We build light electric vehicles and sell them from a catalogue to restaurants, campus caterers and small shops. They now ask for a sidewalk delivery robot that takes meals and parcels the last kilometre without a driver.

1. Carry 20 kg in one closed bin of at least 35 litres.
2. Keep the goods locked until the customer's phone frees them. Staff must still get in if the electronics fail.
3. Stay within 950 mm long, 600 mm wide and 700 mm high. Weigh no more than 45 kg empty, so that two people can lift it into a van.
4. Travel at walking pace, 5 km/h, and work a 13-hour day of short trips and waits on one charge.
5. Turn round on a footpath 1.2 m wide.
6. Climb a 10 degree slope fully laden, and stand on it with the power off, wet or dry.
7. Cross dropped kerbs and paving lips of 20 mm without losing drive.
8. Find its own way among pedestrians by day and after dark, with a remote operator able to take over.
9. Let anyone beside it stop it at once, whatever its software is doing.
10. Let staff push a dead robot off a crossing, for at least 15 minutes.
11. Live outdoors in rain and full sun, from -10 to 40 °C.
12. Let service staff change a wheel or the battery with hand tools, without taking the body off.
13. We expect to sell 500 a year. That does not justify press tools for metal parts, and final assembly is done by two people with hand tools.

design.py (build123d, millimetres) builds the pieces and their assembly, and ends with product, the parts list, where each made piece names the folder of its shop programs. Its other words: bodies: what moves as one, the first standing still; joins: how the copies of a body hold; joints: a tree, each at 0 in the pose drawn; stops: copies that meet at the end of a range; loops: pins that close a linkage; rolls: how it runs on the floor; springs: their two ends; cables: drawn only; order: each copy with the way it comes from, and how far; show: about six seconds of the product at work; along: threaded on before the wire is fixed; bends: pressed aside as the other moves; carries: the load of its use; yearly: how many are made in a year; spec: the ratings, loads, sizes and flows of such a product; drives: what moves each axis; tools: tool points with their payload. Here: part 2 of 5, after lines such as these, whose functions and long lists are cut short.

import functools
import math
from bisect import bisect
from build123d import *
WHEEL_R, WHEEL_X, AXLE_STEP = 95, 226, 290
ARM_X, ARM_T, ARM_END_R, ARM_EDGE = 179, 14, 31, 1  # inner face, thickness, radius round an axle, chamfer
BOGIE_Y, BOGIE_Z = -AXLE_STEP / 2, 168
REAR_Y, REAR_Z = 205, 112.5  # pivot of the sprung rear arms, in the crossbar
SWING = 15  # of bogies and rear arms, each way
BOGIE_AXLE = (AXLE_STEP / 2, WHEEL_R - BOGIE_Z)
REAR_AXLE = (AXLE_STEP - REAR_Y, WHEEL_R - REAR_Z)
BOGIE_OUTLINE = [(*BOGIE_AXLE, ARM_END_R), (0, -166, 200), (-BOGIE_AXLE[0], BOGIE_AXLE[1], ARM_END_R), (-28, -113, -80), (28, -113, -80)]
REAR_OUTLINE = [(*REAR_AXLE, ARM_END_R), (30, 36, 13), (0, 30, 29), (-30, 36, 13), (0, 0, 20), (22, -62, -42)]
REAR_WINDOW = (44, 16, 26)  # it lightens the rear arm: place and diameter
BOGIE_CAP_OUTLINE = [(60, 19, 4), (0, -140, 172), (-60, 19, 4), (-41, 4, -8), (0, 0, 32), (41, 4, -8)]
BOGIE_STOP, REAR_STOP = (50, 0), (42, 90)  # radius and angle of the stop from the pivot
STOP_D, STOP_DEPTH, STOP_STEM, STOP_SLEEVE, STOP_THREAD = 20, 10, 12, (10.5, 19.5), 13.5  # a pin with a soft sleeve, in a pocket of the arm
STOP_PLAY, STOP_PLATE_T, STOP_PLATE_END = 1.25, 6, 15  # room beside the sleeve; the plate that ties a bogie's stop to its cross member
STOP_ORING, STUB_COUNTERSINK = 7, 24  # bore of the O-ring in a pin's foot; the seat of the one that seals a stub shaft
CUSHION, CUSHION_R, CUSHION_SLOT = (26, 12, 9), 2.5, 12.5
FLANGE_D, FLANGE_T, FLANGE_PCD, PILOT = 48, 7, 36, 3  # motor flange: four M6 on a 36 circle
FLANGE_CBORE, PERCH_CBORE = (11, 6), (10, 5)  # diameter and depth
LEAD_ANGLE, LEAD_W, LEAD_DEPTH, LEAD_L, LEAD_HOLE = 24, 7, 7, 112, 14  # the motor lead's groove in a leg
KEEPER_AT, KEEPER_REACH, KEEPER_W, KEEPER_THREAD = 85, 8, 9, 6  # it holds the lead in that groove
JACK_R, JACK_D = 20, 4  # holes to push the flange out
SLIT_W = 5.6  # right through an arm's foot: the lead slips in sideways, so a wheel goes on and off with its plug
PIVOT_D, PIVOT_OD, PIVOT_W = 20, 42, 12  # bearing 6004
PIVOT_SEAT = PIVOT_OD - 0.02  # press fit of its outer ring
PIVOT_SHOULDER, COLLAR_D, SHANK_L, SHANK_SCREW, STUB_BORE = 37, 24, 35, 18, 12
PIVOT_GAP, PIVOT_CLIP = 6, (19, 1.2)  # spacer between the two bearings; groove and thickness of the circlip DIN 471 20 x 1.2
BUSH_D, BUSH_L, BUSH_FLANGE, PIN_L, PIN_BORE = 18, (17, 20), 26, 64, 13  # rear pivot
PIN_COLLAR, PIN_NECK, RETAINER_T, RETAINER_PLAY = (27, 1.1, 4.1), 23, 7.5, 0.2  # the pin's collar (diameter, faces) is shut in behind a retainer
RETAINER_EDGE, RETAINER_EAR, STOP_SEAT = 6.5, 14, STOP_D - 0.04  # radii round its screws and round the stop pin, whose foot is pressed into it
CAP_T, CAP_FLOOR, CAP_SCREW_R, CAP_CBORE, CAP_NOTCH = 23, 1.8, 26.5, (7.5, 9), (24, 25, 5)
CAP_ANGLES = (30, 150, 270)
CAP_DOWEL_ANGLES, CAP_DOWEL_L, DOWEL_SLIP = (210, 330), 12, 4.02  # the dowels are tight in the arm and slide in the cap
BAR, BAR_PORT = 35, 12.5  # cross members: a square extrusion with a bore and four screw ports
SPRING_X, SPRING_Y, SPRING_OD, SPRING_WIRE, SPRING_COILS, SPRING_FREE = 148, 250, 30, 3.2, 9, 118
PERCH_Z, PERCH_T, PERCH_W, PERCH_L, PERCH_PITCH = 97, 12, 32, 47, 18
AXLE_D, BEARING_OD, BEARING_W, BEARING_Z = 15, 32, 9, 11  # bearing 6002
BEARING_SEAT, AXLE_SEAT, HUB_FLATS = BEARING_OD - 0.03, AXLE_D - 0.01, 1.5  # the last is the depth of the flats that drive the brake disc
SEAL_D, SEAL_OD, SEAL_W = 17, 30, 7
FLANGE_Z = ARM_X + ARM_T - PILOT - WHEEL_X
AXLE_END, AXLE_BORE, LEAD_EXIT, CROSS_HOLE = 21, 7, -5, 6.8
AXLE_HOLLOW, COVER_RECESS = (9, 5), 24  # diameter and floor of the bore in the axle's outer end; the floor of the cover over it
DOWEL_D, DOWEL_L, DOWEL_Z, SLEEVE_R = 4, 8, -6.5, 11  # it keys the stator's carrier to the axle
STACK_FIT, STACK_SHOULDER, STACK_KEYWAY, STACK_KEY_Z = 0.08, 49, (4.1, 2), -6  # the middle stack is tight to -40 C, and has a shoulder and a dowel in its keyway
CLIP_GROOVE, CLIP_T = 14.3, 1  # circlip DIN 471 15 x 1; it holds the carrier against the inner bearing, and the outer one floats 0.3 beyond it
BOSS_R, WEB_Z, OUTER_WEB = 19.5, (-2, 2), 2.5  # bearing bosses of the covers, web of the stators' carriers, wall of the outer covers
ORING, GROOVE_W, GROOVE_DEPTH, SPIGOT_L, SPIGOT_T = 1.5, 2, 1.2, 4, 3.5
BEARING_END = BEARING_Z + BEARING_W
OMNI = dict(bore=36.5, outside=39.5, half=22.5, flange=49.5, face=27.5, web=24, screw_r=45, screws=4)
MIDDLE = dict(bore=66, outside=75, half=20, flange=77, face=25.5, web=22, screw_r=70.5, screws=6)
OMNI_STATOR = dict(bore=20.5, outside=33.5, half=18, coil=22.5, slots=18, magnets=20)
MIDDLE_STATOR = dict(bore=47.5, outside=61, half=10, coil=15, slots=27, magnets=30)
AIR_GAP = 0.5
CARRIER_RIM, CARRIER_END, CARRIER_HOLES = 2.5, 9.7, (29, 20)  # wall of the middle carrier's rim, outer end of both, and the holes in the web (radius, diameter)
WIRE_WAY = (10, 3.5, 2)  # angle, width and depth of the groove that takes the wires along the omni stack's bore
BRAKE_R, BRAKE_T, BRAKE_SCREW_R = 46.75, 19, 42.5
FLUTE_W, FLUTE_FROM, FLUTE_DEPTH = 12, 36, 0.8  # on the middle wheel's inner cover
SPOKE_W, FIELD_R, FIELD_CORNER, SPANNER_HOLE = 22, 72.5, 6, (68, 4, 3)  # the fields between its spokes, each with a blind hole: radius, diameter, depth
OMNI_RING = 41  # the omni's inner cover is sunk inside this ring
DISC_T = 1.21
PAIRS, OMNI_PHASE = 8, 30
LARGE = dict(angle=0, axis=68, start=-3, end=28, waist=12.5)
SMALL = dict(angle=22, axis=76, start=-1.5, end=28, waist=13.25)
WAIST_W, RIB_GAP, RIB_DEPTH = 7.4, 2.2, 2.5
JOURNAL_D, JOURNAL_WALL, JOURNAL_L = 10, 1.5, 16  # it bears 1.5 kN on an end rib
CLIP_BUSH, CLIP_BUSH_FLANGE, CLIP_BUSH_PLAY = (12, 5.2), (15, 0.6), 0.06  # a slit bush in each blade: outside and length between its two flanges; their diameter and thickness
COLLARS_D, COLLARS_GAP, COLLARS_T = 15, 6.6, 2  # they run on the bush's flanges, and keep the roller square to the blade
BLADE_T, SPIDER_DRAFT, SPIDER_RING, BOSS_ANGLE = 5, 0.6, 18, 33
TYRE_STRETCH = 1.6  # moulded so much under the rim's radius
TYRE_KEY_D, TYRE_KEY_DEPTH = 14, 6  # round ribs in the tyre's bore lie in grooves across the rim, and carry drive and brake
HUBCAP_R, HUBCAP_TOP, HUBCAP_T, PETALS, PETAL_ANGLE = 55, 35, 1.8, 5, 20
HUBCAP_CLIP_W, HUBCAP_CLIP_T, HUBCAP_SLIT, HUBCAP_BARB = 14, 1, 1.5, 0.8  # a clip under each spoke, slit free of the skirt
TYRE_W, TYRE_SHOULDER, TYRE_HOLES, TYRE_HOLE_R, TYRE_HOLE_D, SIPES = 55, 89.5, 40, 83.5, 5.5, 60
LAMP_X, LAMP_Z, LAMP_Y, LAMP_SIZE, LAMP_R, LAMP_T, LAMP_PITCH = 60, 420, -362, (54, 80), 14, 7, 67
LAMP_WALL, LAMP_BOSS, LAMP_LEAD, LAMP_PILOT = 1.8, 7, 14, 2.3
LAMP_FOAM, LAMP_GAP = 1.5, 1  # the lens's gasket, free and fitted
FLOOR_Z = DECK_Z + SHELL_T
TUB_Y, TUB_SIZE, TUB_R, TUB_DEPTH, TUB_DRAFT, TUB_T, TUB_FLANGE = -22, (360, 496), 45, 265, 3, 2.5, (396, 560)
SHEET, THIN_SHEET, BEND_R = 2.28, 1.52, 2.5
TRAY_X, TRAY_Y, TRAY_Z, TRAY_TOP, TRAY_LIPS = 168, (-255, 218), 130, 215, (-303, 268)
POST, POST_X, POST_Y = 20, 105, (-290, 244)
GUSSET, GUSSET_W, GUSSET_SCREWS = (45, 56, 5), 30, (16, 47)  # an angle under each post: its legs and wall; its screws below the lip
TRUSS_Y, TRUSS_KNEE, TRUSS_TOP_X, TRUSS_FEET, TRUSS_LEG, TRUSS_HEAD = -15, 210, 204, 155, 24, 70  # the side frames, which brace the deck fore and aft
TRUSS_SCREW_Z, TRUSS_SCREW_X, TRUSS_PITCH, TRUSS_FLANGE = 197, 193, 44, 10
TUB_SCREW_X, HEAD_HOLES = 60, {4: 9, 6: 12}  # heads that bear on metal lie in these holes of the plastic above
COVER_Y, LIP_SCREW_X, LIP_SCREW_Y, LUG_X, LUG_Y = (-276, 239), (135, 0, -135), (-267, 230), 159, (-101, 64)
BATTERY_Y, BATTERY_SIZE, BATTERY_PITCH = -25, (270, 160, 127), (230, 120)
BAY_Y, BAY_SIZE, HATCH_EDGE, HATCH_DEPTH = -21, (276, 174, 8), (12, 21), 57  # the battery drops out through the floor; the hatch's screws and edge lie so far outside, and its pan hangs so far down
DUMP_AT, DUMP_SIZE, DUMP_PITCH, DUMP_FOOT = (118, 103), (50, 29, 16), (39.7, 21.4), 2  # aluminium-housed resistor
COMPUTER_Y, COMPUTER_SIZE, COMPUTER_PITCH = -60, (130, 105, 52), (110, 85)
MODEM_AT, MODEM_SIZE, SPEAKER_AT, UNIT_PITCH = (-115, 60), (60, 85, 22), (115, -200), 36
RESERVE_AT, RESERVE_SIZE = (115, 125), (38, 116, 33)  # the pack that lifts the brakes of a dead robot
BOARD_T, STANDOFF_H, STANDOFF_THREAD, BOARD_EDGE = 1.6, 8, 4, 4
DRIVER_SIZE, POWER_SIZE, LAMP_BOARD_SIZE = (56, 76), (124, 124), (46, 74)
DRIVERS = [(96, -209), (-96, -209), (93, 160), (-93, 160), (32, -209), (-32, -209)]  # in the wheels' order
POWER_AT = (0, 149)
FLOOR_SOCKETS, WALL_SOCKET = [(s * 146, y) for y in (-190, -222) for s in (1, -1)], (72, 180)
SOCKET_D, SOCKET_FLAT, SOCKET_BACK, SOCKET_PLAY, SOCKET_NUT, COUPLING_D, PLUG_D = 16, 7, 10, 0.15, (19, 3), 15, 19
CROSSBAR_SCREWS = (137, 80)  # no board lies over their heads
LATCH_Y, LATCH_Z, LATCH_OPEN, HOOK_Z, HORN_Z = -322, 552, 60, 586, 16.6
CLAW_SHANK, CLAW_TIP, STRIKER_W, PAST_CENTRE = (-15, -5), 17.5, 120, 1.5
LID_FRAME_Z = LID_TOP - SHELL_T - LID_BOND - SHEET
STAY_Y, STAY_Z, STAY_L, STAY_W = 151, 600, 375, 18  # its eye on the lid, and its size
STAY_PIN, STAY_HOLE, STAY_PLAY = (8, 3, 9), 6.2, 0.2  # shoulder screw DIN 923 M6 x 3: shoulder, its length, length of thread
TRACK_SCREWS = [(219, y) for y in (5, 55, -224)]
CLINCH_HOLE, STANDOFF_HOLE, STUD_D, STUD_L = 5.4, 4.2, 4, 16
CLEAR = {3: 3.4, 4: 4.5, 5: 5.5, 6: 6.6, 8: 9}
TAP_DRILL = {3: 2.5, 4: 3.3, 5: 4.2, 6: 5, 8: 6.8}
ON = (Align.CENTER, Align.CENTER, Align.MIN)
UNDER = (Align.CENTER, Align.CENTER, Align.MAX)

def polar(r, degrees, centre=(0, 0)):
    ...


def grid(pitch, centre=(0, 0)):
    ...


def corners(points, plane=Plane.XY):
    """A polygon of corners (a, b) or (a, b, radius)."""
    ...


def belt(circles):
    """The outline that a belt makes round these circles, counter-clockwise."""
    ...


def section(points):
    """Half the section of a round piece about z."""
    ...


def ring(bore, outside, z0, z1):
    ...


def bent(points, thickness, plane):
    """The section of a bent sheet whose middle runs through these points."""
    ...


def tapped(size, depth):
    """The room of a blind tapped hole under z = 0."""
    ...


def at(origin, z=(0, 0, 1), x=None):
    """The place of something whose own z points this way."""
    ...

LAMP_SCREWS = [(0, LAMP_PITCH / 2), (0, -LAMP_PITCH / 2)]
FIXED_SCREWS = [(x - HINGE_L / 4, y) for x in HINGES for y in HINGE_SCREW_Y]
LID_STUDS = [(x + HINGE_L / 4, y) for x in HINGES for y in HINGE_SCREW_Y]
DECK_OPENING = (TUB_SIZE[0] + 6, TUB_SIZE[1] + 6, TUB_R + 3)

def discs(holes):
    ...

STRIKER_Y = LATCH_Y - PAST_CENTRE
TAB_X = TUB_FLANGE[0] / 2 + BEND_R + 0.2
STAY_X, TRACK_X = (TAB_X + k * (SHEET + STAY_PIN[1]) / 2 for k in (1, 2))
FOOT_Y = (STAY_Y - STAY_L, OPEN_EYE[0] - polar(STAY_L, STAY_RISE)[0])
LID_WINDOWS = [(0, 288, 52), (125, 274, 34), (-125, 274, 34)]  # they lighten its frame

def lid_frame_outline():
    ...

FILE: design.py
def make_lid_frame():
    """The ring between lid and liner, with the hinges' tongue behind; the striker is bent down in front, and the stay's tab at the left."""
    x, front = TUB_FLANGE[0] / 2, TUB_Y - TUB_FLANGE[1] / 2
    middle, tab = LID_FRAME_Z + SHEET / 2, TAB_X + SHEET / 2
    with BuildPart() as frame:
        extrude(Plane.XY.offset(LID_FRAME_Z) * lid_frame_outline(), amount=SHEET)
        with BuildSketch(Plane.XY.offset(LID_FRAME_Z)):
            with Locations((0, TUB_Y)):
                RectangleRounded(*DECK_OPENING)
            add(discs([(*p, STUD_D) for p in LID_STUDS] + [(*p, HEAD_HOLES[4]) for p in FIXED_SCREWS] + LID_WINDOWS))
        extrude(amount=SHEET, mode=Mode.SUBTRACT)
        extrude(bent([(front, middle), (STRIKER_Y, middle), (STRIKER_Y, HOOK_Z - 5)], SHEET, Plane.YZ), amount=STRIKER_W / 2, both=True)
        with Locations((SHEET / 2, STRIKER_Y, HOOK_Z)):
            Box(10, 4, 12, align=ON, mode=Mode.SUBTRACT)
        extrude(bent([(x, middle), (tab, middle), (tab, STAY_Z - STAY_W / 2)], SHEET, Plane.XZ.offset(-STAY_Y)), amount=30, both=True)
        extrude(Plane.YZ.offset(TAB_X) * discs([(STAY_Y, STAY_Z, STAY_HOLE)]), amount=SHEET, mode=Mode.SUBTRACT)
    return frame.part


def make_stay():  # its eye is the origin
    with BuildPart() as stay:
        with BuildSketch():
            SlotCenterPoint((-STAY_L / 2, 0), (0, 0), STAY_W)
            add(discs([(0, 0, STAY_PIN[0] + STAY_PLAY), (-STAY_L, 0, STAY_HOLE)]), mode=Mode.SUBTRACT)
        extrude(amount=SHEET, dir=(0, 0, 1))
    return stay.part


TRACK_FEET = [(TRACK_SCREWS[0][1] - 10, TRACK_SCREWS[1][1] + 10), (TRACK_SCREWS[2][1] - 14, TRACK_SCREWS[2][1] + 14)]


def make_stay_track():  # it lies on its inner face, with the slot along x
    front, rear, deck, reach = TRACK_FEET[1][0], TRACK_FEET[0][1], FLOOR_Z - STAY_Z, TRACK_SCREWS[0][0] - TRACK_X
    root, ends = deck + SHEET + BEND_R + 2, (FOOT_Y[0] - 2, FOOT_Y[1] - STAY_PLAY / 2)
    with BuildPart() as track:
        with BuildSketch():
            add(corners([(front, root), (rear, root), (rear, 11, 6), (front, 11, 6)]))
            SlotCenterPoint((sum(ends) / 2, 0), (ends[1], 0), STAY_PIN[0] + STAY_PLAY, mode=Mode.SUBTRACT)
        extrude(amount=SHEET, dir=(0, 0, 1))
        for start, end in TRACK_FEET:
            extrude(bent([(root, SHEET / 2), (deck + SHEET / 2, SHEET / 2), (deck + SHEET / 2, reach + 8)], SHEET, Plane.YZ.offset(start)), amount=end - start, dir=(1, 0, 0))
        with Locations(*[at((y, deck, reach), (0, 1, 0)) for _, y in TRACK_SCREWS]):
            Cylinder(CLEAR[4] / 2, SHEET, align=ON, mode=Mode.SUBTRACT)
    return track.part


LENS_BOSS_Z = BOARD_T - LAMP_GAP
LAMP_GASKET = [(LAMP_SIZE[0] + 0.4, LAMP_SIZE[1] + 0.4, LAMP_R + 0.2), (LAMP_BOARD_SIZE[0] + 0.2, LAMP_BOARD_SIZE[1] + 0.2, LAMP_R - 2.9)]


def make_lamp_gasket():
    with BuildPart() as gasket:
        with BuildSketch():
            RectangleRounded(*LAMP_GASKET[0])
            RectangleRounded(*LAMP_GASKET[1], mode=Mode.SUBTRACT)
        extrude(amount=LAMP_FOAM)
    return gasket.part


def make_headlight_lens():
    with BuildPart() as lens:
        with BuildSketch():
            RectangleRounded(*LAMP_SIZE, LAMP_R)
        extrude(amount=LAMP_T, taper=3)
        fillet(lens.edges().group_by(Axis.Z)[-1], 2.5)
        with BuildSketch():
            RectangleRounded(LAMP_SIZE[0] - 2 * LAMP_WALL, LAMP_SIZE[1] - 2 * LAMP_WALL, LAMP_R - LAMP_WALL)
        extrude(amount=LAMP_T - LAMP_WALL, taper=3, mode=Mode.SUBTRACT)
        with Locations(*[(*p, LENS_BOSS_Z) for p in LAMP_SCREWS]):
            Cone(4.6, 4.8, LAMP_T - LENS_BOSS_Z - 1, align=ON)
            Cylinder(1.6, LAMP_T, align=ON, mode=Mode.SUBTRACT)
            with Locations((0, 0, LAMP_WALL)):
                Cone(3, 3.15, LAMP_T, align=ON, mode=Mode.SUBTRACT)
    return lens.part


# ---------------------------------------------------------------- hub motors
AXLE_SECTION = [(AXLE_BORE / 2, FLANGE_Z, 0.5), (FLANGE_D / 2 - 0.02, FLANGE_Z, 0.5), (FLANGE_D / 2 - 0.02, FLANGE_Z + FLANGE_T, 0.5), (SEAL_D / 2, FLANGE_Z + FLANGE_T),
                (SEAL_D / 2, -BEARING_END, 0.3), (AXLE_SEAT / 2, -BEARING_END), (AXLE_SEAT / 2, AXLE_END, 0.6), (AXLE_HOLLOW[0] / 2, AXLE_END), (AXLE_HOLLOW[0] / 2, AXLE_HOLLOW[1]),
                (0, AXLE_HOLLOW[1]), (0, LEAD_EXIT + 5), (AXLE_BORE / 2, LEAD_EXIT + 5)]
FLANGE_SCREWS = [polar(FLANGE_PCD / 2, 45 + 90 * k) for k in range(4)]


def make_axle():
    with BuildPart() as axle:
        revolve(section(AXLE_SECTION), Axis.Z)
        revolve(ring(CLIP_GROOVE / 2, AXLE_D, CARRIER_END, CARRIER_END + CLIP_T + 0.1), Axis.Z, mode=Mode.SUBTRACT)
        with Locations(*[(*p, FLANGE_Z + FLANGE_T) for p in FLANGE_SCREWS]):
            Hole(3, FLANGE_T)
        with Locations(at((0, 0, LEAD_EXIT), (1, 0, 0))):
            Cylinder(CROSS_HOLE / 2, AXLE_D, align=ON, mode=Mode.SUBTRACT)
        with Locations(at((0, 0, DOWEL_Z), (-1, 0, 0))):
            Cylinder(DOWEL_D / 2, AXLE_D, align=ON, mode=Mode.SUBTRACT)
    return axle.part


def screw_circle(wheel):
    return [polar(wheel["screw_r"], (BOSS_ANGLE if wheel is OMNI else 0) + 360 / wheel["screws"] * k) for k in range(wheel["screws"])]


def cover_web(wheel, sealed):
    return wheel["web"] if sealed else wheel["face"] - OUTER_WEB


def cover_section(wheel, sealed):
    """A motor cover as turned, with its flat side up. The inner one is bored through for the shaft seal; the omni's outer one has a step for the hub cap."""
    half, face, spigot, seat, floor = wheel["half"], wheel["face"], wheel["bore"] - 0.03, BEARING_SEAT / 2, BEARING_END
    step = [(wheel["flange"] - 0.9, half), (wheel["flange"] - 0.9, half + 1.8), (wheel["flange"], half + 1.8)] if wheel is OMNI and not sealed else [(wheel["flange"], half, 0.3)]
    mouth = [(BOSS_R + 2, face), (BOSS_R, BEARING_END + SEAL_W + 0.5)] if sealed and wheel is MIDDLE else []
    bore = [(SEAL_OD / 2, BEARING_END + SEAL_W + 0.5, 0.4), (SEAL_OD / 2, BEARING_END)] if sealed else [(0, face), (0, COVER_RECESS), (SEAL_OD / 2 - 1, COVER_RECESS), (SEAL_OD / 2 - 1, floor)]
    return [(seat, BEARING_Z, 0.4), (BOSS_R, BEARING_Z, 0.3), (BOSS_R, half - SPIGOT_L), (spigot, half - SPIGOT_L, 0.6), (spigot, half), *step,
            (wheel["flange"], face, 0.6), *mouth, *bore, (seat, floor)]


def oring_groove(wheel):
    return wheel["bore"] - GROOVE_DEPTH, wheel["half"] - 0.6 - GROOVE_W, wheel["half"] - 0.6


def cover_screws(wheel, sealed):
    return [(x, -y if sealed else y) for x, y in screw_circle(wheel)]


def cover(wheel, sealed):
    root, z0, z1 = oring_groove(wheel)
    with BuildPart() as bell:
        revolve(section(cover_section(wheel, sealed)), Axis.Z)
        revolve(ring(root, wheel["bore"], z0, z1), Axis.Z, mode=Mode.SUBTRACT)
        revolve(ring(BOSS_R, wheel["bore"] - SPIGOT_T, BEARING_Z, cover_web(wheel, sealed)), Axis.Z, mode=Mode.SUBTRACT)
        with Locations(*[(*p, wheel["face"]) for p in cover_screws(wheel, sealed)]):
            Hole(CLEAR[4] / 2 if sealed else 2, wheel["face"] - wheel["half"])
    return bell.part


def make_omni_inner_cover():
    with BuildPart() as bell:
        add(cover(OMNI, True))
        revolve(ring(BOSS_R, OMNI_RING, OMNI["face"] - FLUTE_DEPTH, OMNI["face"]), Axis.Z, mode=Mode.SUBTRACT)
    return bell.part


def make_omni_outer_cover():
    return cover(OMNI, False)


SPOKE_ANGLE = 360 / MIDDLE["screws"]
SPANNER_HOLES = [polar(SPANNER_HOLE[0], SPOKE_ANGLE * (k + 0.5)) for k in range(MIDDLE["screws"])]


def cover_field(inset=0):
    """The field between the first two spokes."""
    apex = polar((SPOKE_W / 2 + inset) / math.sin(math.radians(SPOKE_ANGLE / 2)), SPOKE_ANGLE / 2)
    with BuildSketch() as sketch:
        Polygon(apex, polar(2 * FIELD_R, 0, apex), polar(2 * FIELD_R, SPOKE_ANGLE, apex), align=None)
        Circle(FIELD_R - inset, mode=Mode.INTERSECT)
        fillet(sketch.vertices(), FIELD_CORNER)
    return sketch.sketch


def make_middle_inner_cover():
    with BuildPart() as bell:
        add(cover(MIDDLE, True))
        with BuildSketch(Plane.XY.offset(MIDDLE["face"])):
            with PolarLocations(FLUTE_FROM + 25, MIDDLE["screws"]):
                SlotCenterToCenter(50, FLUTE_W)
            with PolarLocations(0, MIDDLE["screws"]):
                add(cover_field())
        extrude(amount=-FLUTE_DEPTH, mode=Mode.SUBTRACT)
        with Locations(*[(*p, MIDDLE["face"]) for p in SPANNER_HOLES]):
            Hole(SPANNER_HOLE[1] / 2, SPANNER_HOLE[2])
    return bell.part


def flatted_hub(radius):
    with BuildSketch() as sketch:
        Circle(radius)
        Rectangle(2 * radius + 2, 2 * (radius - HUB_FLATS), mode=Mode.INTERSECT)
    return sketch.sketch


def make_middle_outer_cover():
    with BuildPart() as bell:
        add(cover(MIDDLE, False))
        with Locations(*[(0, s * (BOSS_R - HUB_FLATS + 1), cover_web(MIDDLE, False)) for s in (1, -1)]):
            Box(BOSS_R, 2, MIDDLE["face"], align=UNDER, mode=Mode.SUBTRACT)
    return bell.part


def drum_section(wheel):
    return [(wheel["bore"], -wheel["half"], 0.5), (wheel["outside"], -wheel["half"], 0.5), (wheel["outside"], wheel["half"], 0.5), (wheel["bore"], wheel["half"], 0.5)]


def make_omni_drum():  # steel: it carries the magnets' flux
    with BuildPart() as drum:
        revolve(section(drum_section(OMNI)), Axis.Z)
    return drum.part


# The screws' holes; between each two lie a groove for the tyre and six holes that lighten the rim.
RIM_BORES = [(*polar(MIDDLE["screw_r"], 45 / MIDDLE["screws"] * k), CLEAR[5 if k % 8 else 4]) for k in range(8 * MIDDLE["screws"]) if k % 8 != 4]


def tyre_keys(seat):
    return [(*polar(seat - TYRE_KEY_DEPTH + TYRE_KEY_D / 2, SPOKE_ANGLE * (k + 0.5)), TYRE_KEY_D) for k in range(MIDDLE["screws"])]


def make_middle_rim():
    with BuildPart() as rim:
        revolve(section(drum_section(MIDDLE)), Axis.Z)
        extrude(discs(RIM_BORES + tyre_keys(MIDDLE["outside"])), amount=MIDDLE["half"], both=True, mode=Mode.SUBTRACT)
    return rim.part


def make_wheel_disc():
    with BuildPart() as disc:
        Cylinder(MIDDLE["flange"] - 0.5, DISC_T, align=ON)
    return disc.part


def stator_slots(stator, less):
    with BuildSketch() as sketch:
        with PolarLocations((stator["bore"] + stator["outside"]) / 2 + 0.5, stator["slots"]):
            Rectangle(stator["outside"] - stator["bore"] - 5 - less, 5 - less)
    return sketch.sketch


BRAKE_SCREWS = [polar(BRAKE_SCREW_R, 60 + 120 * k) for k in range(3)]


def stator_core(stator):
    """The slotted stack, as sold."""
    with BuildPart() as core:
        revolve(ring(stator["bore"], stator["outside"], -stator["half"], stator["half"]), Axis.Z)
        extrude(stator_slots(stator, 0), amount=stator["half"], both=True, mode=Mode.SUBTRACT)
        if stator is OMNI_STATOR:
            with PolarLocations(stator["bore"], 1, WIRE_WAY[0]):
                Box(2 * WIRE_WAY[2], WIRE_WAY[1], 2 * stator["half"], mode=Mode.SUBTRACT)
        else:
            with Locations((-stator["bore"], 0)):  # the keyway lies under a tooth
                Box(2 * STACK_KEYWAY[1], STACK_KEYWAY[0], 2 * stator["half"], mode=Mode.SUBTRACT)
    return core.part


CARRIER_SEAT = AXLE_SEAT / 2 - 0.015
STACK_KEY = at((0.2 - MIDDLE_STATOR["bore"] - STACK_KEYWAY[1], 0, STACK_KEY_Z), (1, 0, 0))
# Open slots in the sleeve's leading end, as (side, width, floor): the lead stands in one and the dowel in the other while the carrier is pressed on.
CARRIER_SLOTS = [(1, LEAD_W, WEB_Z[0]), (-1, DOWEL_D + 0.04, DOWEL_Z + DOWEL_D / 2 + 0.5)]
WEB_HOLES = [polar(CARRIER_HOLES[0], 60 * k) for k in range(6) if k not in (1, 2)]


def carrier_section(stator):
    if stator is OMNI_STATOR:
        fit = stator["bore"] + 0.02
        outside = [(SLEEVE_R, -BEARING_Z, 0.6), (SLEEVE_R, WEB_Z[0]), (fit, WEB_Z[0], 0.3), (fit, CARRIER_END, 0.5)]
    else:
        fit, rim = stator["bore"] + STACK_FIT / 2, stator["bore"] - CARRIER_RIM
        outside = [(SLEEVE_R, -BEARING_Z), (SLEEVE_R, WEB_Z[0]), (rim, WEB_Z[0]), (rim, -BEARING_Z), (STACK_SHOULDER, -BEARING_Z, 0.3), (STACK_SHOULDER, -stator["half"]),
                   (fit, -stator["half"]), (fit, WEB_Z[1], 0.5), (SLEEVE_R, WEB_Z[1]), (SLEEVE_R, CARRIER_END, 0.6)]
    return [(CARRIER_SEAT, -BEARING_Z, 0.3), *outside, (CARRIER_SEAT, CARRIER_END, 0.3)]


def carrier_slot(side, width):
    with BuildSketch() as sketch:
        with Locations((side * (SLEEVE_R - 2), 0)):
            SlotCenterToCenter(7, width)
    return sketch.sketch


def carrier(stator):
    """It is pressed into the stack and on the axle, between the bearings; the middle one carries the brake too."""
    with BuildPart() as hub:
        revolve(section(carrier_section(stator)), Axis.Z)
        for side, width, floor in CARRIER_SLOTS:
            extrude(Plane.XY.offset(floor) * carrier_slot(side, width), amount=BEARING_Z, dir=(0, 0, -1), mode=Mode.SUBTRACT)
        if stator is MIDDLE_STATOR:
            extrude(discs([(*p, 3) for p in BRAKE_SCREWS] + [(*p, CARRIER_HOLES[1]) for p in WEB_HOLES]), amount=WEB_Z[1], both=True, mode=Mode.SUBTRACT)
            with Locations(STACK_KEY):
                Cylinder(DOWEL_D / 2, DOWEL_L, align=ON, mode=Mode.SUBTRACT)
    return hub.part


def make_omni_carrier():
    return carrier(OMNI_STATOR)


def make_middle_carrier():
    return carrier(MIDDLE_STATOR)


def winding(stator):
    with BuildPart() as coils:
        extrude(stator_slots(stator, 0.4), amount=stator["half"] + 1, both=True)
        for s in (1, -1):
            near, far, r0, r1 = s * (stator["half"] + 0.1), s * stator["coil"], stator["bore"] + 2, stator["outside"] - 1.3
            revolve(section([(r0, near), (r1, near), (r1, far, 1.5), (r0, far, 1.5)]), Axis.Z)
    return coils.part


def magnets(stator, wheel):
    bore = stator["outside"] + AIR_GAP
    with BuildPart() as poles:
        revolve(ring(bore, wheel["bore"] - 0.03, -stator["half"], stator["half"]), Axis.Z)
        with PolarLocations(bore, stator["magnets"]):
            Box(3.6, 1, 2 * stator["half"], mode=Mode.SUBTRACT)
    return poles.part


def make_omni_stator():
    return stator_core(OMNI_STATOR)


def make_omni_winding():
    return winding(OMNI_STATOR)


def make_omni_magnet_ring():
    return magnets(OMNI_STATOR, OMNI)


def make_middle_stator():
    return stator_core(MIDDLE_STATOR)


def make_middle_winding():
    return winding(MIDDLE_STATOR)


def make_middle_magnet_ring():
    return magnets(MIDDLE_STATOR, MIDDLE)


def make_encoder_ring():
    with BuildPart() as scale_ring:
        revolve(ring(BEARING_OD / 2 - 1, BOSS_R, -BEARING_Z, 2 - BEARING_Z), Axis.Z)
    return scale_ring.part


def make_encoder_head():
    with BuildPart() as head:
        with Locations((0, SLEEVE_R + 4.2, WEB_Z[0])):
            Box(12, 8, WEB_Z[0] + BEARING_Z - 2.6, align=UNDER)
    return head.part


BRAKE_DISC = (38, 16, 18)  # radius and faces of the friction disc


def make_brake_body():  # magnet, springs and plates are drawn as one
    z0, z1, (r, a, b) = WEB_Z[1], WEB_Z[1] + BRAKE_T, BRAKE_DISC
    with BuildPart() as body:
        revolve(section([(BOSS_R + 3, z0), (BRAKE_R, z0), (BRAKE_R, z1, 0.5), (BOSS_R + 3, z1), (BOSS_R + 3, b + 0.2), (r + 0.5, b + 0.2), (r + 0.5, a - 0.2), (BOSS_R + 3, a - 0.2)]), Axis.Z)
        with Locations(*[(*p, z1) for p in BRAKE_SCREWS]):
            CounterBoreHole(CLEAR[3] / 2, 3, 3)
    return body.part


def make_brake_disc():  # it floats on the flats of the outer cover
    r, a, b = BRAKE_DISC
    with BuildPart() as disc:
        revolve(section([(0, BEARING_Z + 1), (BOSS_R + 2.5, BEARING_Z + 1), (BOSS_R + 2.5, a), (r, a), (r, b), (BOSS_R + 2.5, b), (BOSS_R + 2.5, b + 2), (0, b + 2)]), Axis.Z)
        extrude(flatted_hub(BOSS_R + 0.05), amount=b + 2, dir=(0, 0, 1), mode=Mode.SUBTRACT)
        chamfer(disc.faces().sort_by(Axis.Z)[-1].inner_wires()[0].edges(), 0.4)
    return disc.part


# ---------------------------------------------------------------- rollers, spiders, caps and tyres
# The hollow ends of the rollers, as (radius, place along the axis), from the axis outward; the small rollers tuck into the large ones.
LARGE_ENDS = ([(0, 2.5), (16, 2.5), (22, -3)], [(0, 22), (5.5, 22), (7.5, 19), (15, 19), (20.3, 28)])
SMALL_ENDS = ([(0, 3), (11, 3), (13, -1.5)], [(0, 23.5), (8, 23.5), (10, 28)])


def tread_radius(roller, s):
    return math.sqrt(WHEEL_R ** 2 - s * s) - roller["axis"]


JOURNAL_HALF = [(JOURNAL_D / 2, COLLARS_GAP / 2), (COLLARS_D / 2, COLLARS_GAP / 2), (COLLARS_D / 2, COLLARS_GAP / 2 + COLLARS_T), (JOURNAL_D / 2, COLLARS_GAP / 2 + COLLARS_T),
                (JOURNAL_D / 2, JOURNAL_L / 2), (JOURNAL_D / 2 - JOURNAL_WALL, JOURNAL_L / 2)]
JOURNAL_SECTION = JOURNAL_HALF + [(r, -z) for r, z in JOURNAL_HALF[::-1]]


def roller_section(roller, ends, journal=True):
    """Two lobes of two ribs each, on the wheel's circle, joined by a core through the journal; z = 0 at the waist."""
    start, end, waist = roller["start"], roller["end"], roller["waist"]
    edge = lambda s, depth=0: (tread_radius(roller, s) - depth, s - waist)
    with BuildSketch() as sketch:
        with BuildLine():
            last = [(r, s - waist) for r, s in ends[0]]
            for a, b in ((start, waist - WAIST_W / 2), (waist + WAIST_W / 2, end)):
                middle = (a + b) / 2
                for low, high, depth in ((a, middle - RIB_GAP / 2, RIB_DEPTH), (middle + RIB_GAP / 2, b, 0)):
                    Polyline(*last, edge(low, 1), edge(low + 0.7))
                    ThreePointArc(edge(low + 0.7), edge((low + high) / 2), edge(high - 0.7))
                    last = [edge(high - 0.7), edge(high, 1)] + ([edge(high + 0.2, depth), edge(high + RIB_GAP - 0.2, depth)] if depth else [])
                if b < waist:
                    neck = [(COLLARS_D / 2, WAIST_W / 2 - 0.15), *JOURNAL_HALF[1::-1]]
                    last += [(r, -z) for r, z in neck] + neck[::-1]
            Polyline(*last, *[(r, s - waist) for r, s in ends[1][::-1]], (0, ends[0][0][1] - waist))
        make_face()
        if journal:
            add(corners(JOURNAL_SECTION), mode=Mode.SUBTRACT)
    return Plane.XZ * sketch.sketch


def make_large_roller():
    with BuildPart() as roller:
        revolve(roller_section(LARGE, LARGE_ENDS), Axis.Z)
    return roller.part


def make_small_roller():
    with BuildPart() as roller:
        revolve(roller_section(SMALL, SMALL_ENDS), Axis.Z)
    return roller.part


def make_journal():
    with BuildPart() as spool:
        revolve(section(JOURNAL_SECTION), Axis.Z)
    return spool.part


def make_roller_bush():
    bore, seat, half, (flange, wall) = (JOURNAL_D + CLIP_BUSH_PLAY) / 2, CLIP_BUSH[0] / 2, CLIP_BUSH[1] / 2, CLIP_BUSH_FLANGE
    side = [(seat, half), (flange / 2, half), (flange / 2, half + wall), (bore, half + wall)]
    with BuildPart() as bush:
        revolve(section(side + [(r, -z) for r, z in side[::-1]]), Axis.Z)
        with Locations((0, seat)):  # the slit lies to the side, where the ground's push does not
            Box(0.5, seat, flange, mode=Mode.SUBTRACT)
    return bush.part


def roller_place(roller, k):
    return Rot(0, 0, roller["angle"] + 360 / PAIRS * k) * at((roller["axis"], roller["waist"], 0), (0, 1, 0), (1, 0, 0))


SPIDER_R, SPIDER_TIP = OMNI["flange"] + 0.3, (87, 7)  # the cone over the blades runs from the ring to this point


def spider_envelope():
    return [(OMNI["outside"] + 0.1, OMNI["half"]), (SPIDER_R, OMNI["half"]), SPIDER_TIP]

@functools.cache
def spider_blades():
    """Ring, blades and screw bosses of a spider half, drafted and drawn on past its cone."""
    high, bore = OMNI["half"] + 1, OMNI["outside"] + 0.1
    with BuildPart() as pair:
        for roller, root in ((LARGE, 36), (SMALL, 47)):
            tip = roller["axis"] + CLIP_BUSH[0] / 2 + 3
            with BuildSketch():
                with Locations(Rot(0, 0, roller["angle"]) * Pos((root + tip) / 2, roller["waist"])):
                    Rectangle(tip - root, BLADE_T)
            extrude(amount=high, taper=-SPIDER_DRAFT)
        with Locations(polar(OMNI["screw_r"], BOSS_ANGLE)):
            Cone(4.3, 4.55, high, align=ON)
        with BuildSketch():
            with Locations(Rot(0, 0, SMALL["angle"]) * Pos(48, 11) * Rot(0, 0, 45)):
                Rectangle(7, 3.2)
        extrude(amount=high, taper=-SPIDER_DRAFT)
        with Locations(roller_place(LARGE, 0), roller_place(SMALL, 0)):
            Cylinder(CLIP_BUSH[0] / 2, COLLARS_GAP, mode=Mode.SUBTRACT)
    with BuildPart() as spider:
        revolve(section([(bore - 1, SPIDER_RING), (OMNI["screw_r"], SPIDER_RING), (SPIDER_R - 0.1, OMNI["half"] - 0.7), (SPIDER_R - 0.05, high), (bore - 1, high)]), Axis.Z)
        with PolarLocations(0, PAIRS):
            add(pair.part)
        Cone(bore + 0.25, bore - 0.01, high, align=ON, mode=Mode.SUBTRACT)
        with PolarLocations(OMNI["screw_r"], PAIRS, BOSS_ANGLE):
            Cone(2.35, 2.15, high, align=ON, mode=Mode.SUBTRACT)
    return spider.part


def spider_cone():
    with BuildPart() as cone:
        revolve(section([(0, -20), (SPIDER_TIP[0], -20), *spider_envelope()[:0:-1], (0, OMNI["half"])]), Axis.Z)
    return cone.part


@functools.cache
def make_outer_spider():
    with BuildPart() as spider:
        add(spider_blades())
        add(spider_cone(), mode=Mode.INTERSECT)
    return spider.part


def make_inner_spider():
    with BuildPart() as spider:
        add(make_outer_spider())
        mirror(about=Plane.XY, mode=Mode.REPLACE)
    return spider.part


HUBCAP_RIM, HUBCAP_KNEE = 25.4, (50, 30.4)


def dome(drop, z0):
    """The hub cap's outside, lowered by drop, as a solid that stands on z0."""
    knee, rim = (HUBCAP_KNEE[0] - drop / 3, HUBCAP_KNEE[1] - drop), (HUBCAP_R - drop, HUBCAP_RIM)
    with BuildPart() as solid:
        with BuildSketch(Plane.XZ):
            with BuildLine():
                crown_arc = TangentArc((0, HUBCAP_TOP - drop), knee, tangent=(1, 0))
                TangentArc(knee, rim, tangent=crown_arc % 1)
                Polyline(rim, (rim[0], z0), (0, z0), (0, HUBCAP_TOP - drop))
            make_face()
        revolve(axis=Axis.Z)
    return solid.part


def petals():
    """The shallow fields between the cap's spokes."""
    with BuildPart() as fields:
        with BuildSketch(Plane.XY.offset(HUBCAP_RIM)):
            with PolarLocations(0, PETALS, PETAL_ANGLE):
                add(corners([(9, 0, 6), (43, -22, 3), (50, 0, 40), (43, 22, 3)]))
        extrude(amount=12)
        add(dome(0.6, 20), mode=Mode.SUBTRACT)
    return fields.part


def under_spokes(width, draft):
    """A wedge across the skirt under each spoke."""
    with BuildPart() as wedges:
        with BuildSketch(Plane.XY.offset(OMNI["half"])):
            with PolarLocations(OMNI["flange"], PETALS, PETAL_ANGLE + 180 / PETALS):
                Rectangle(8, width)
        extrude(amount=8, taper=draft)
    return wedges.part


def hubcap_skirt():
    """The clips lie on the cover's flange and hook behind it; the skirt between them hides its edge."""
    r, z = OMNI["flange"], OMNI["half"] + 0.4
    tip, back = r - HUBCAP_BARB, r + HUBCAP_CLIP_T
    with BuildPart() as clips:
        revolve(section([(r - 0.1, z), (back, z), (back + 0.1, 28.8), (r - 0.05, 29.2), (r, z + 1.4), (tip, z + 1.35), (tip, z + 1.1)]), Axis.Z)
        add(under_spokes(HUBCAP_CLIP_W, -1), mode=Mode.INTERSECT)
    with BuildPart() as skirt:
        revolve(section([(r + 0.3, z), (r + 1.6, z), (r + 1.7, 28.8), (r + 0.2, 29.2)]), Axis.Z)
        add(under_spokes(HUBCAP_CLIP_W + 2 * HUBCAP_SLIT, 1), mode=Mode.SUBTRACT)
        add(clips.part)
    return skirt.part


def make_hub_cap():
    with BuildPart() as cap:
        add(dome(0, HUBCAP_RIM - 0.5))
        add(dome(HUBCAP_T, 20), mode=Mode.SUBTRACT)
        add(hubcap_skirt())
        add(petals(), mode=Mode.SUBTRACT)
    return cap.part


TYRE_GROOVE = (93.2, 8)  # radius of its floor, from the middle; it runs out towards the shoulder to leave the mould


def make_tyre():
    half, seat, lip = TYRE_W / 2, MIDDLE["outside"] - TYRE_STRETCH, MIDDLE["flange"] + 0.3
    with BuildPart() as tyre:
        with BuildSketch(Plane.XZ):
            with BuildLine():
                Polyline((TYRE_SHOULDER, -half), (lip, -half), (lip, -MIDDLE["half"]), (seat, -MIDDLE["half"]), (seat, MIDDLE["half"]), (lip, MIDDLE["half"]), (lip, half), (TYRE_SHOULDER, half))
                ThreePointArc((TYRE_SHOULDER, half), (WHEEL_R, 0), (TYRE_SHOULDER, -half))
            make_face()
            with Locations(*[(TYRE_GROOVE[0], s * (TYRE_GROOVE[1] + 5)) for s in (1, -1)]):
                Rectangle(5, 10, align=(Align.MIN, Align.CENTER), mode=Mode.SUBTRACT)
        revolve(axis=Axis.Z)
        with BuildSketch():
            add(discs(tyre_keys(seat)))
            Circle(lip, mode=Mode.INTERSECT)
        extrude(amount=MIDDLE["half"], both=True)
        with PolarLocations(TYRE_HOLE_R, TYRE_HOLES):
            Cylinder(TYRE_HOLE_D / 2, TYRE_W, mode=Mode.SUBTRACT)
        for s in (1, -1):
            with PolarLocations(0, SIPES, 90 / SIPES * (s + 2)):
                add(sipe_cut(s), mode=Mode.SUBTRACT)
    return tyre.part


def sipe_cut(s):
    """One cross groove, from the crown out through the shoulder."""
    with BuildPart() as cut:
        extrude(corners([(WHEEL_R - 2, 0), (WHEEL_R + 1, 0), (WHEEL_R + 1, s * TYRE_W), (TYRE_SHOULDER - 1.3, s * TYRE_W), (TYRE_SHOULDER - 1.3, s * TYRE_W / 2), (WHEEL_R - 3.2, s * 14)], Plane.XZ), amount=0.9, both=True)
    return cut.part


# ---------------------------------------------------------------- arms and pivots
# An arm lies with its pivot on z and its inner face on z = 0; x runs rearward on a left arm (hand 1), forward on a right one (hand -1).
def handed(points, hand):
    return [(hand * x, *rest) for x, *rest in points][::hand]


def arm_layout(kind, hand):
    """Outline, axles (x, y, turn of the motor's flange), lead grooves, windows and the stop's pocket."""
    if kind == "bogie":
        axles = [(s * BOGIE_AXLE[0], BOGIE_AXLE[1], 90 + s * (90 - LEAD_ANGLE)) for s in (1, -1)]
        return dict(outline=BOGIE_OUTLINE, axles=axles, grooves=[(a[:2], polar(LEAD_L, a[2], a)) for a in axles], stops=[(BOGIE_STOP[0], 90 - s * (90 - BOGIE_STOP[1])) for s in (1, -1)], perch=[], windows=[])
    perch = [(hand * (SPRING_Y - REAR_Y + s * PERCH_PITCH / 2), PERCH_Z + PERCH_T / 2 - REAR_Z) for s in (1, -1)]
    return dict(outline=handed(REAR_OUTLINE, hand), axles=[(hand * REAR_AXLE[0], REAR_AXLE[1], 90 + hand * 90)], grooves=[], stops=[(*REAR_STOP, CUSHION_SLOT)], perch=perch, windows=handed([REAR_WINDOW], hand))


def flange_screws(axle):
    return [polar(FLANGE_PCD / 2, axle[2] + 45 + 90 * k, axle) for k in range(4)]


def jack_holes(axle):
    return [polar(JACK_R, axle[2] + s * 90, axle) for s in (1, -1)]


def lead_groove(start, end, width=LEAD_W):
    with BuildSketch() as sketch:
        SlotArc(Edge.make_line(start, end), width)
    return sketch.sketch


def lead_slit(axle):
    return lead_groove(axle[:2], polar(-ARM_END_R - 1, axle[2], axle), SLIT_W)


def stop_pocket(radius, angle, slot=0):
    """The sleeve runs clear of its sides, and meets its ends, or what a cushion's slot leaves of them."""
    play = math.sqrt((STOP_D / 2 + STOP_PLAY) ** 2 - slot ** 2 / 4) - math.sqrt(STOP_D ** 2 - slot ** 2) / 2
    half = SWING - math.degrees((play - 0.05) / radius)
    with BuildSketch() as sketch:
        SlotArc(Edge.make_three_point_arc(*[polar(radius, angle + s * half) for s in (-1, 0, 1)]), STOP_D + 2 * STOP_PLAY)
    return sketch.sketch


def cushion_outline(width):
    with BuildSketch() as sketch:
        RectangleRounded(width, CUSHION[0], CUSHION_R)
    return sketch.sketch


# With the arm in its middle, each cushion is drawn 0.3 into the sleeve; it lies along the sleeve's way at the stop.
CUSHION_MID = STOP_D / 2 - 0.3 - polar(REAR_STOP[0], SWING)[1] + CUSHION[0] / 2
CUSHION_PLACES = [Rot(0, 0, REAR_STOP[1] + s * SWING) * Pos(REAR_STOP[0], s * CUSHION_MID) for s in (1, -1)]
CAP_SCREWS, CAP_DOWELS = ([polar(CAP_SCREW_R, a) for a in angles] for angles in (CAP_ANGLES, CAP_DOWEL_ANGLES))
DOWEL_HOLE, DOWEL_RUN_OUT = CAP_DOWEL_L / 2 + 1, 0.6  # reamed depth, and the drill's beyond it
# The keepers' screws on a bogie, and the way from each across its groove.
KEEPERS = [(polar(KEEPER_REACH, axle[2] - s * 90, polar(KEEPER_AT, axle[2], axle)), axle[2] + s * 90) for s, axle in zip((1, -1), arm_layout("bogie", 1)["axles"])]
LEAD_IN = 0.4
ARM_BORES = dict(bogie=[(PIVOT_SHOULDER / 2, 0), (PIVOT_SHOULDER / 2, ARM_T - PIVOT_W), (PIVOT_SEAT / 2, ARM_T - PIVOT_W), (PIVOT_SEAT / 2, ARM_T - LEAD_IN), (PIVOT_SEAT / 2 + LEAD_IN, ARM_T)],
                 rear=[(PIVOT_D / 2 + LEAD_IN, 0), (PIVOT_D / 2, LEAD_IN), (PIVOT_D / 2, ARM_T)])


def reamed(d):
    """The room of a blind dowel hole under z = 0."""
    with BuildPart() as hole:
        Cylinder(d / 2, DOWEL_HOLE, align=UNDER)
        Cylinder(DOWEL_D / 2 - 0.1, DOWEL_HOLE + DOWEL_RUN_OUT, align=UNDER)
    return hole.part


def arm(kind, hand=1):
    layout = arm_layout(kind, hand)
    with BuildPart() as plate:
        extrude(belt(layout["outline"]), amount=ARM_T, dir=(0, 0, 1))
        chamfer(plate.edges().group_by(Axis.Z)[0] + plate.edges().group_by(Axis.Z)[-1], ARM_EDGE)
        revolve(section([(0, 0), *ARM_BORES[kind], (0, ARM_T)]), Axis.Z, mode=Mode.SUBTRACT)
        if kind == "bogie":
            with Locations(*CAP_SCREWS):
                Hole(2)
            with Locations(*[(*p, ARM_T) for p in CAP_DOWELS]):
                add(reamed(DOWEL_D), mode=Mode.SUBTRACT)
            with Locations(*[at((*p, 0), (0, 0, -1)) for p, _ in KEEPERS]):
                add(tapped(3, KEEPER_THREAD), mode=Mode.SUBTRACT)
        for axle in layout["axles"]:
            extrude(lead_slit(axle), amount=ARM_T, dir=(0, 0, 1), mode=Mode.SUBTRACT)
            with Locations((*axle[:2], ARM_T)):
                CounterBoreHole(LEAD_HOLE / 2, FLANGE_D / 2 + 0.02, PILOT)
            with Locations(*[at((*p, 0), (0, 0, -1)) for p in flange_screws(axle)]):
                CounterBoreHole(CLEAR[6] / 2, FLANGE_CBORE[0] / 2, FLANGE_CBORE[1])
            with Locations(*jack_holes(axle)):
                Hole(JACK_D / 2)
        for groove in layout["grooves"]:
            extrude(lead_groove(*groove), amount=LEAD_DEPTH, dir=(0, 0, 1), mode=Mode.SUBTRACT)
        for stop in layout["stops"]:
            extrude(stop_pocket(*stop), amount=STOP_DEPTH, dir=(0, 0, 1), mode=Mode.SUBTRACT)
        if kind == "rear":
            for place in CUSHION_PLACES:
                extrude(place * cushion_outline(CUSHION_SLOT), amount=STOP_DEPTH, dir=(0, 0, 1), mode=Mode.SUBTRACT)
            extrude(discs(layout["windows"]), amount=ARM_T, dir=(0, 0, 1), mode=Mode.SUBTRACT)
        for place in layout["perch"]:
            with Locations((*place, ARM_T)):
                CounterBoreHole(CLEAR[5] / 2, PERCH_CBORE[0] / 2, PERCH_CBORE[1])
    return plate.part


def make_bogie_arm():
    return arm("bogie")


def make_left_rear_arm():
    return arm("rear", 1)


def make_right_rear_arm():
    return arm("rear", -1)


def make_stop_cushion():  # it is bonded by its back
    with BuildPart() as cushion:
        extrude(cushion_outline(CUSHION[1]), amount=CUSHION[2], dir=(0, 0, 1))
    return cushion.part


def make_lead_keeper():  # its screw is the origin
    with BuildPart() as keeper:
        with BuildSketch():
            SlotCenterPoint((KEEPER_REACH / 2, 0), (0, 0), KEEPER_W)
            Circle(CLEAR[3] / 2, mode=Mode.SUBTRACT)
        extrude(amount=THIN_SHEET, dir=(0, 0, 1))
    return keeper.part


CAP_SEAT = PIVOT_GAP + PIVOT_W + 0.2
CAP_BORE = [(0, CAP_T - CAP_FLOOR), (PIVOT_SHOULDER / 2, CAP_T - CAP_FLOOR), (PIVOT_SHOULDER / 2, CAP_SEAT), (PIVOT_SEAT / 2, CAP_SEAT)]


def cap_notch():
    with BuildSketch() as sketch:
        with Locations((0, CAP_NOTCH[1] + 10)):
            RectangleRounded(CAP_NOTCH[0], 20, 4)
    return sketch.sketch


def make_bogie_cap():
    with BuildPart() as cap:
        extrude(belt(BOGIE_CAP_OUTLINE), amount=CAP_T, dir=(0, 0, 1))
        revolve(section([*CAP_BORE, (PIVOT_SEAT / 2, LEAD_IN), (PIVOT_SEAT / 2 + LEAD_IN, 0), (0, 0)]), Axis.Z, mode=Mode.SUBTRACT)
        extrude(Plane.XY.offset(CAP_T) * cap_notch(), amount=-CAP_NOTCH[2], mode=Mode.SUBTRACT)
        with Locations(*[(*p, CAP_T) for p in CAP_SCREWS]):
            CounterBoreHole(CLEAR[4] / 2, CAP_CBORE[0] / 2, CAP_CBORE[1])
        with Locations(*[at((*p, 0), (0, 0, -1)) for p in CAP_DOWELS]):
            add(reamed(DOWEL_SLIP), mode=Mode.SUBTRACT)
    return cap.part


COLLAR_L = ARM_X + ARM_T - PIVOT_W - TRAY_X
STUB_CLIP = COLLAR_L + 2 * PIVOT_W + PIVOT_GAP
STUB_END, STUB_FLOOR = STUB_CLIP + PIVOT_CLIP[1] + 1.6, -6
STUB_SECTION = [(0, -SHANK_L), (PIVOT_D / 2 - 0.02, -SHANK_L, 0.8), (PIVOT_D / 2 - 0.02, 0), (COLLAR_D / 2, 0, 0.3), (COLLAR_D / 2, COLLAR_L, 0.3), (PIVOT_D / 2, COLLAR_L), (PIVOT_D / 2, STUB_END, 0.6), (0, STUB_END)]
SPACER_SECTION = [(PIVOT_D / 2 + 0.05, 0), (COLLAR_D / 2, 0), (COLLAR_D / 2, PIVOT_GAP), (PIVOT_D / 2 + 0.05, PIVOT_GAP)]


def make_stub_shaft():
    with BuildPart() as stub:
        revolve(section(STUB_SECTION), Axis.Z)
        revolve(ring(PIVOT_CLIP[0] / 2, PIVOT_D, STUB_CLIP, STUB_CLIP + PIVOT_CLIP[1] + 0.1), Axis.Z, mode=Mode.SUBTRACT)
        with Locations((0, 0, STUB_END)):
            Hole(STUB_BORE / 2, STUB_END - STUB_FLOOR)
        with Locations(at((0, 0, -SHANK_SCREW), (0, 1, 0))):
            Hole(3)
    return stub.part


def make_pivot_spacer():
    return round_part(SPACER_SECTION)


PIN_END, PIN_FLOOR, PIN_THREAD = ARM_X + ARM_T - TRAY_X - 0.2, -12, 17
PIN_SECTION = [(0, -PIN_L), (BUSH_D / 2 - 0.015, -PIN_L, 0.8), (BUSH_D / 2 - 0.015, PIN_COLLAR[1]), (PIN_COLLAR[0] / 2, PIN_COLLAR[1], 0.2), (PIN_COLLAR[0] / 2, PIN_COLLAR[2], 0.2),
               (PIN_NECK / 2, PIN_COLLAR[2]), (PIN_NECK / 2, ARM_X - TRAY_X), (PIVOT_D / 2 + 0.025, ARM_X - TRAY_X), (PIVOT_D / 2 + 0.025, PIN_END, 0.6), (0, PIN_END)]


def make_rear_pivot_pin():  # z = 0 is the crossbar's end
    with BuildPart() as pin:
        revolve(section(PIN_SECTION), Axis.Z)
        with Locations((0, 0, PIN_FLOOR)):
            Cylinder(PIN_BORE / 2, PIN_L, align=UNDER, mode=Mode.SUBTRACT)
        with Locations((0, 0, PIN_END)):
            add(tapped(8, PIN_THREAD), mode=Mode.SUBTRACT)
    return pin.part


# Diameter and depth of the room for the collar, and the bore for the neck.
RETAINER_BORES = (PIN_COLLAR[0] + 2 * RETAINER_PLAY, PIN_COLLAR[2] + RETAINER_PLAY, PIN_NECK + 2 * RETAINER_PLAY)


def retainer_outline():
    right, left = ([(s * BAR_PORT, -s * k * BAR_PORT, RETAINER_EDGE) for k in (1, -1)] for s in (1, -1))
    return belt([*right, (*polar(*REAR_STOP), RETAINER_EAR), *left])


def make_pivot_retainer():
    """Its ear takes the stop pin's bending moment into the crossbar, so that the tray's wall is loaded only in its own plane."""
    room, depth, bore = RETAINER_BORES
    with BuildPart() as retainer:
        with BuildSketch():
            add(retainer_outline())
            add(discs([(0, 0, bore)] + [(*p, CLEAR[5]) for p in BAR_PORTS]), mode=Mode.SUBTRACT)
        extrude(amount=RETAINER_T, dir=(0, 0, 1))
        Cylinder(room / 2, depth, align=ON, mode=Mode.SUBTRACT)
        with Locations((*polar(*REAR_STOP), RETAINER_T)):
            Hole(STOP_SEAT / 2)
    return retainer.part


STOP_LIP = (STOP_STEM / 2 + 0.6, STOP_SLEEVE[1] + 0.8)  # it keeps the sleeve on
STOP_SECTION = [(0, 0), (STOP_D / 2, 0, 0.4), (STOP_D / 2, STOP_SLEEVE[0]), *[(STOP_STEM / 2, z) for z in STOP_SLEEVE], (STOP_LIP[0], STOP_SLEEVE[1]), STOP_LIP, (0, STOP_LIP[1])]


def make_stop_pin():
    with BuildPart() as pin:
        revolve(section(STOP_SECTION), Axis.Z)
        with Locations(Rot(180, 0, 0)):
            add(tapped(6, STOP_THREAD), mode=Mode.SUBTRACT)
        Cylinder(STOP_ORING / 2 + ORING, GROOVE_DEPTH, align=ON, mode=Mode.SUBTRACT)
    return pin.part


BAR_PORTS = grid((2 * BAR_PORT, 2 * BAR_PORT))
BAR_R, BAR_BORE, BAR_GROOVE, BAR_CELLS, PORT_THREAD = 1.5, PIVOT_D - 0.4, (15, 4), (31.4, 16, 12), 13  # the cells' width and height, and the radius of the wall between them
STOP_PLATE_BORE, STOP_PLATE_HOLES = PIVOT_D + 0.5, [(*polar(*BOGIE_STOP), CLEAR[6])] + [(*p, CLEAR[5]) for p in BAR_PORTS]


def make_stop_plate():  # inside the tray's wall, on the end of the bogies' cross member
    with BuildPart() as plate:
        with BuildSketch():
            with Locations((-BAR / 2, 0)):
                Rectangle(BAR / 2 + BOGIE_STOP[0] + STOP_PLATE_END, BAR, align=(Align.MIN, Align.CENTER))
            add(discs(STOP_PLATE_HOLES), mode=Mode.SUBTRACT)
        extrude(amount=STOP_PLATE_T, dir=(0, 0, 1))
        with Locations((0, 0, STOP_PLATE_T)):  # an O-ring is crushed between this countersink, the wall and the stub shaft
            CounterSinkHole(STOP_PLATE_BORE / 2, STUB_COUNTERSINK / 2, counter_sink_angle=90)
    return plate.part


def bar_profile():
    """The cross members' extrusion: a bore between two cells, four screw ports, and a groove along its underside."""
    with BuildSketch() as sketch:
        RectangleRounded(BAR, BAR, BAR_R)
        RectangleRounded(*BAR_CELLS[:2], 1, mode=Mode.SUBTRACT)
        Circle(BAR_CELLS[2])
        Circle(BAR_BORE / 2, mode=Mode.SUBTRACT)
        with Locations(*BAR_PORTS):
            Circle(TAP_DRILL[5] / 2, mode=Mode.SUBTRACT)
        with Locations((0, -BAR / 2)):
            Rectangle(BAR_GROOVE[0], 2 * BAR_GROOVE[1], mode=Mode.SUBTRACT)
    return sketch.sketch


def cross_member(half, seat, holes):
    with BuildPart() as bar:
        extrude(Plane.YZ * bar_profile(), amount=half, both=True)
        for s in (1, -1):
            with Locations(at((s * half, 0, 0), (s, 0, 0), (0, 1, 0))):
                CounterSinkHole(PIVOT_D / 2, PIVOT_D / 2 + LEAD_IN, seat, 90)
                with Locations(*BAR_PORTS):
                    Hole(2.5, PORT_THREAD)
            for x, d, side in holes:
                with Locations(at((s * x, 0, 0), side)):
                    Cylinder(d / 2, BAR, align=ON, mode=Mode.SUBTRACT)
    return bar.part


# Half length, depth of the seats in the ends, and cross holes as (x, diameter, side).
BOGIE_BAR = (TRAY_X - SHEET - STOP_PLATE_T, SHANK_L - STOP_PLATE_T, [(TRAY_X - SHANK_SCREW, CLEAR[6], (0, 0, 1))])
REAR_BAR = (TRAY_X, PIN_L + 1, [(x, 6, (0, 0, 1)) for x in CROSSBAR_SCREWS])


def make_bogie_member():
    return cross_member(*BOGIE_BAR)


def make_crossbar():
    return cross_member(*REAR_BAR)


PERCH_THREAD = 13


def make_spring_perch():  # x runs inward from the arm
    with BuildPart() as perch:
        Box(PERCH_L, PERCH_W, PERCH_T, align=(Align.MIN, Align.CENTER, Align.MIN))
        with Locations((ARM_X - SPRING_X, 0)):
            Hole(3)
        with Locations(*[at((0, s * PERCH_PITCH / 2, PERCH_T / 2), (-1, 0, 0)) for s in (1, -1)]):
            add(tapped(5, PERCH_THREAD), mode=Mode.SUBTRACT)
    return perch.part


SPRING_FITTED = TRAY_TOP - SHEET - PERCH_Z - PERCH_T


def make_spring():
    with BuildPart() as spring:
        revolve(ring(SPRING_OD / 2 - SPRING_WIRE, SPRING_OD / 2, 0, SPRING_FITTED), Axis.Z)
    return spring.part


# ---------------------------------------------------------------- tray, posts and top frame
def board_holes(size, centre=(0, 0)):
    return grid((size[0] - 2 * BOARD_EDGE, size[1] - 2 * BOARD_EDGE), centre)


STANDOFFS = [p for place in DRIVERS for p in board_holes(DRIVER_SIZE, place)] + board_holes(POWER_SIZE, POWER_AT)
BATTERY_SCREWS = grid(BATTERY_PITCH, (0, BATTERY_Y))
UNIT_SCREWS = [(0, UNIT_PITCH / 2), (0, -UNIT_PITCH / 2)]
COMPUTER_SCREWS = grid(COMPUTER_PITCH, (0, COMPUTER_Y)) + [(x, y + b) for x, y in (MODEM_AT, SPEAKER_AT, RESERVE_AT) for _, b in UNIT_SCREWS]
LIP_SCREWS, LUG_SCREWS = [(x, y) for y in LIP_SCREW_Y for x in LIP_SCREW_X], [(s * LUG_X, y) for y in LUG_Y for s in (1, -1)]
COVER_SCREWS = LIP_SCREWS + LUG_SCREWS
STOPS = [polar(*BOGIE_STOP, (BOGIE_Y, BOGIE_Z)), polar(*REAR_STOP, (REAR_Y, REAR_Z))]
MEMBER_SCREWS = grid((2 * BAR_PORT, 2 * BAR_PORT), (BOGIE_Y, BOGIE_Z))
FLOOR_SCREWS = [(s * x, REAR_Y) for x in CROSSBAR_SCREWS for s in (1, -1)]
HATCH_SCREWS = [(i * (BAY_SIZE[0] / 2 + HATCH_EDGE[0]), BAY_Y + j * (BAY_SIZE[1] / 2 + HATCH_EDGE[0])) for i in (1, 0, -1) for j in (1, 0, -1) if i or j]
DUMP_SCREWS = grid(DUMP_PITCH)[::3]
DUMP_HOLES = [(DUMP_AT[0] + x, DUMP_AT[1] + y) for x, y in DUMP_SCREWS]
GUSSET_HOLES = [(s * POST_X, TRAY_TOP - SHEET - drop) for s in (1, -1) for drop in GUSSET_SCREWS]
TRUSS_HOLES = [(TRUSS_Y + k * TRUSS_FEET, TRUSS_SCREW_Z) for k in (1, -1)]


# The motors' sockets, in the wheels' order; x is the way that the plug's lead leaves.
SOCKETS = ([at((*p, TRAY_Z), (0, 0, -1), (0, 1, 0)) for p in FLOOR_SOCKETS[:2]] + [at((s * WALL_SOCKET[0], TRAY_Y[1], WALL_SOCKET[1]), (0, 1, 0), (0, 0, -1)) for s in (1, -1)]
           + [at((*p, TRAY_Z), (0, 0, -1), (-p[0], 0, 0)) for p in FLOOR_SOCKETS[2:]])


def socket_outline(play=0):
    with BuildSketch() as sketch:
        Circle(SOCKET_D / 2 + play)
        with Locations((SOCKET_FLAT + play, 0)):
            Rectangle(SOCKET_D, SOCKET_D, align=(Align.MIN, Align.CENTER), mode=Mode.SUBTRACT)
    return sketch.sketch
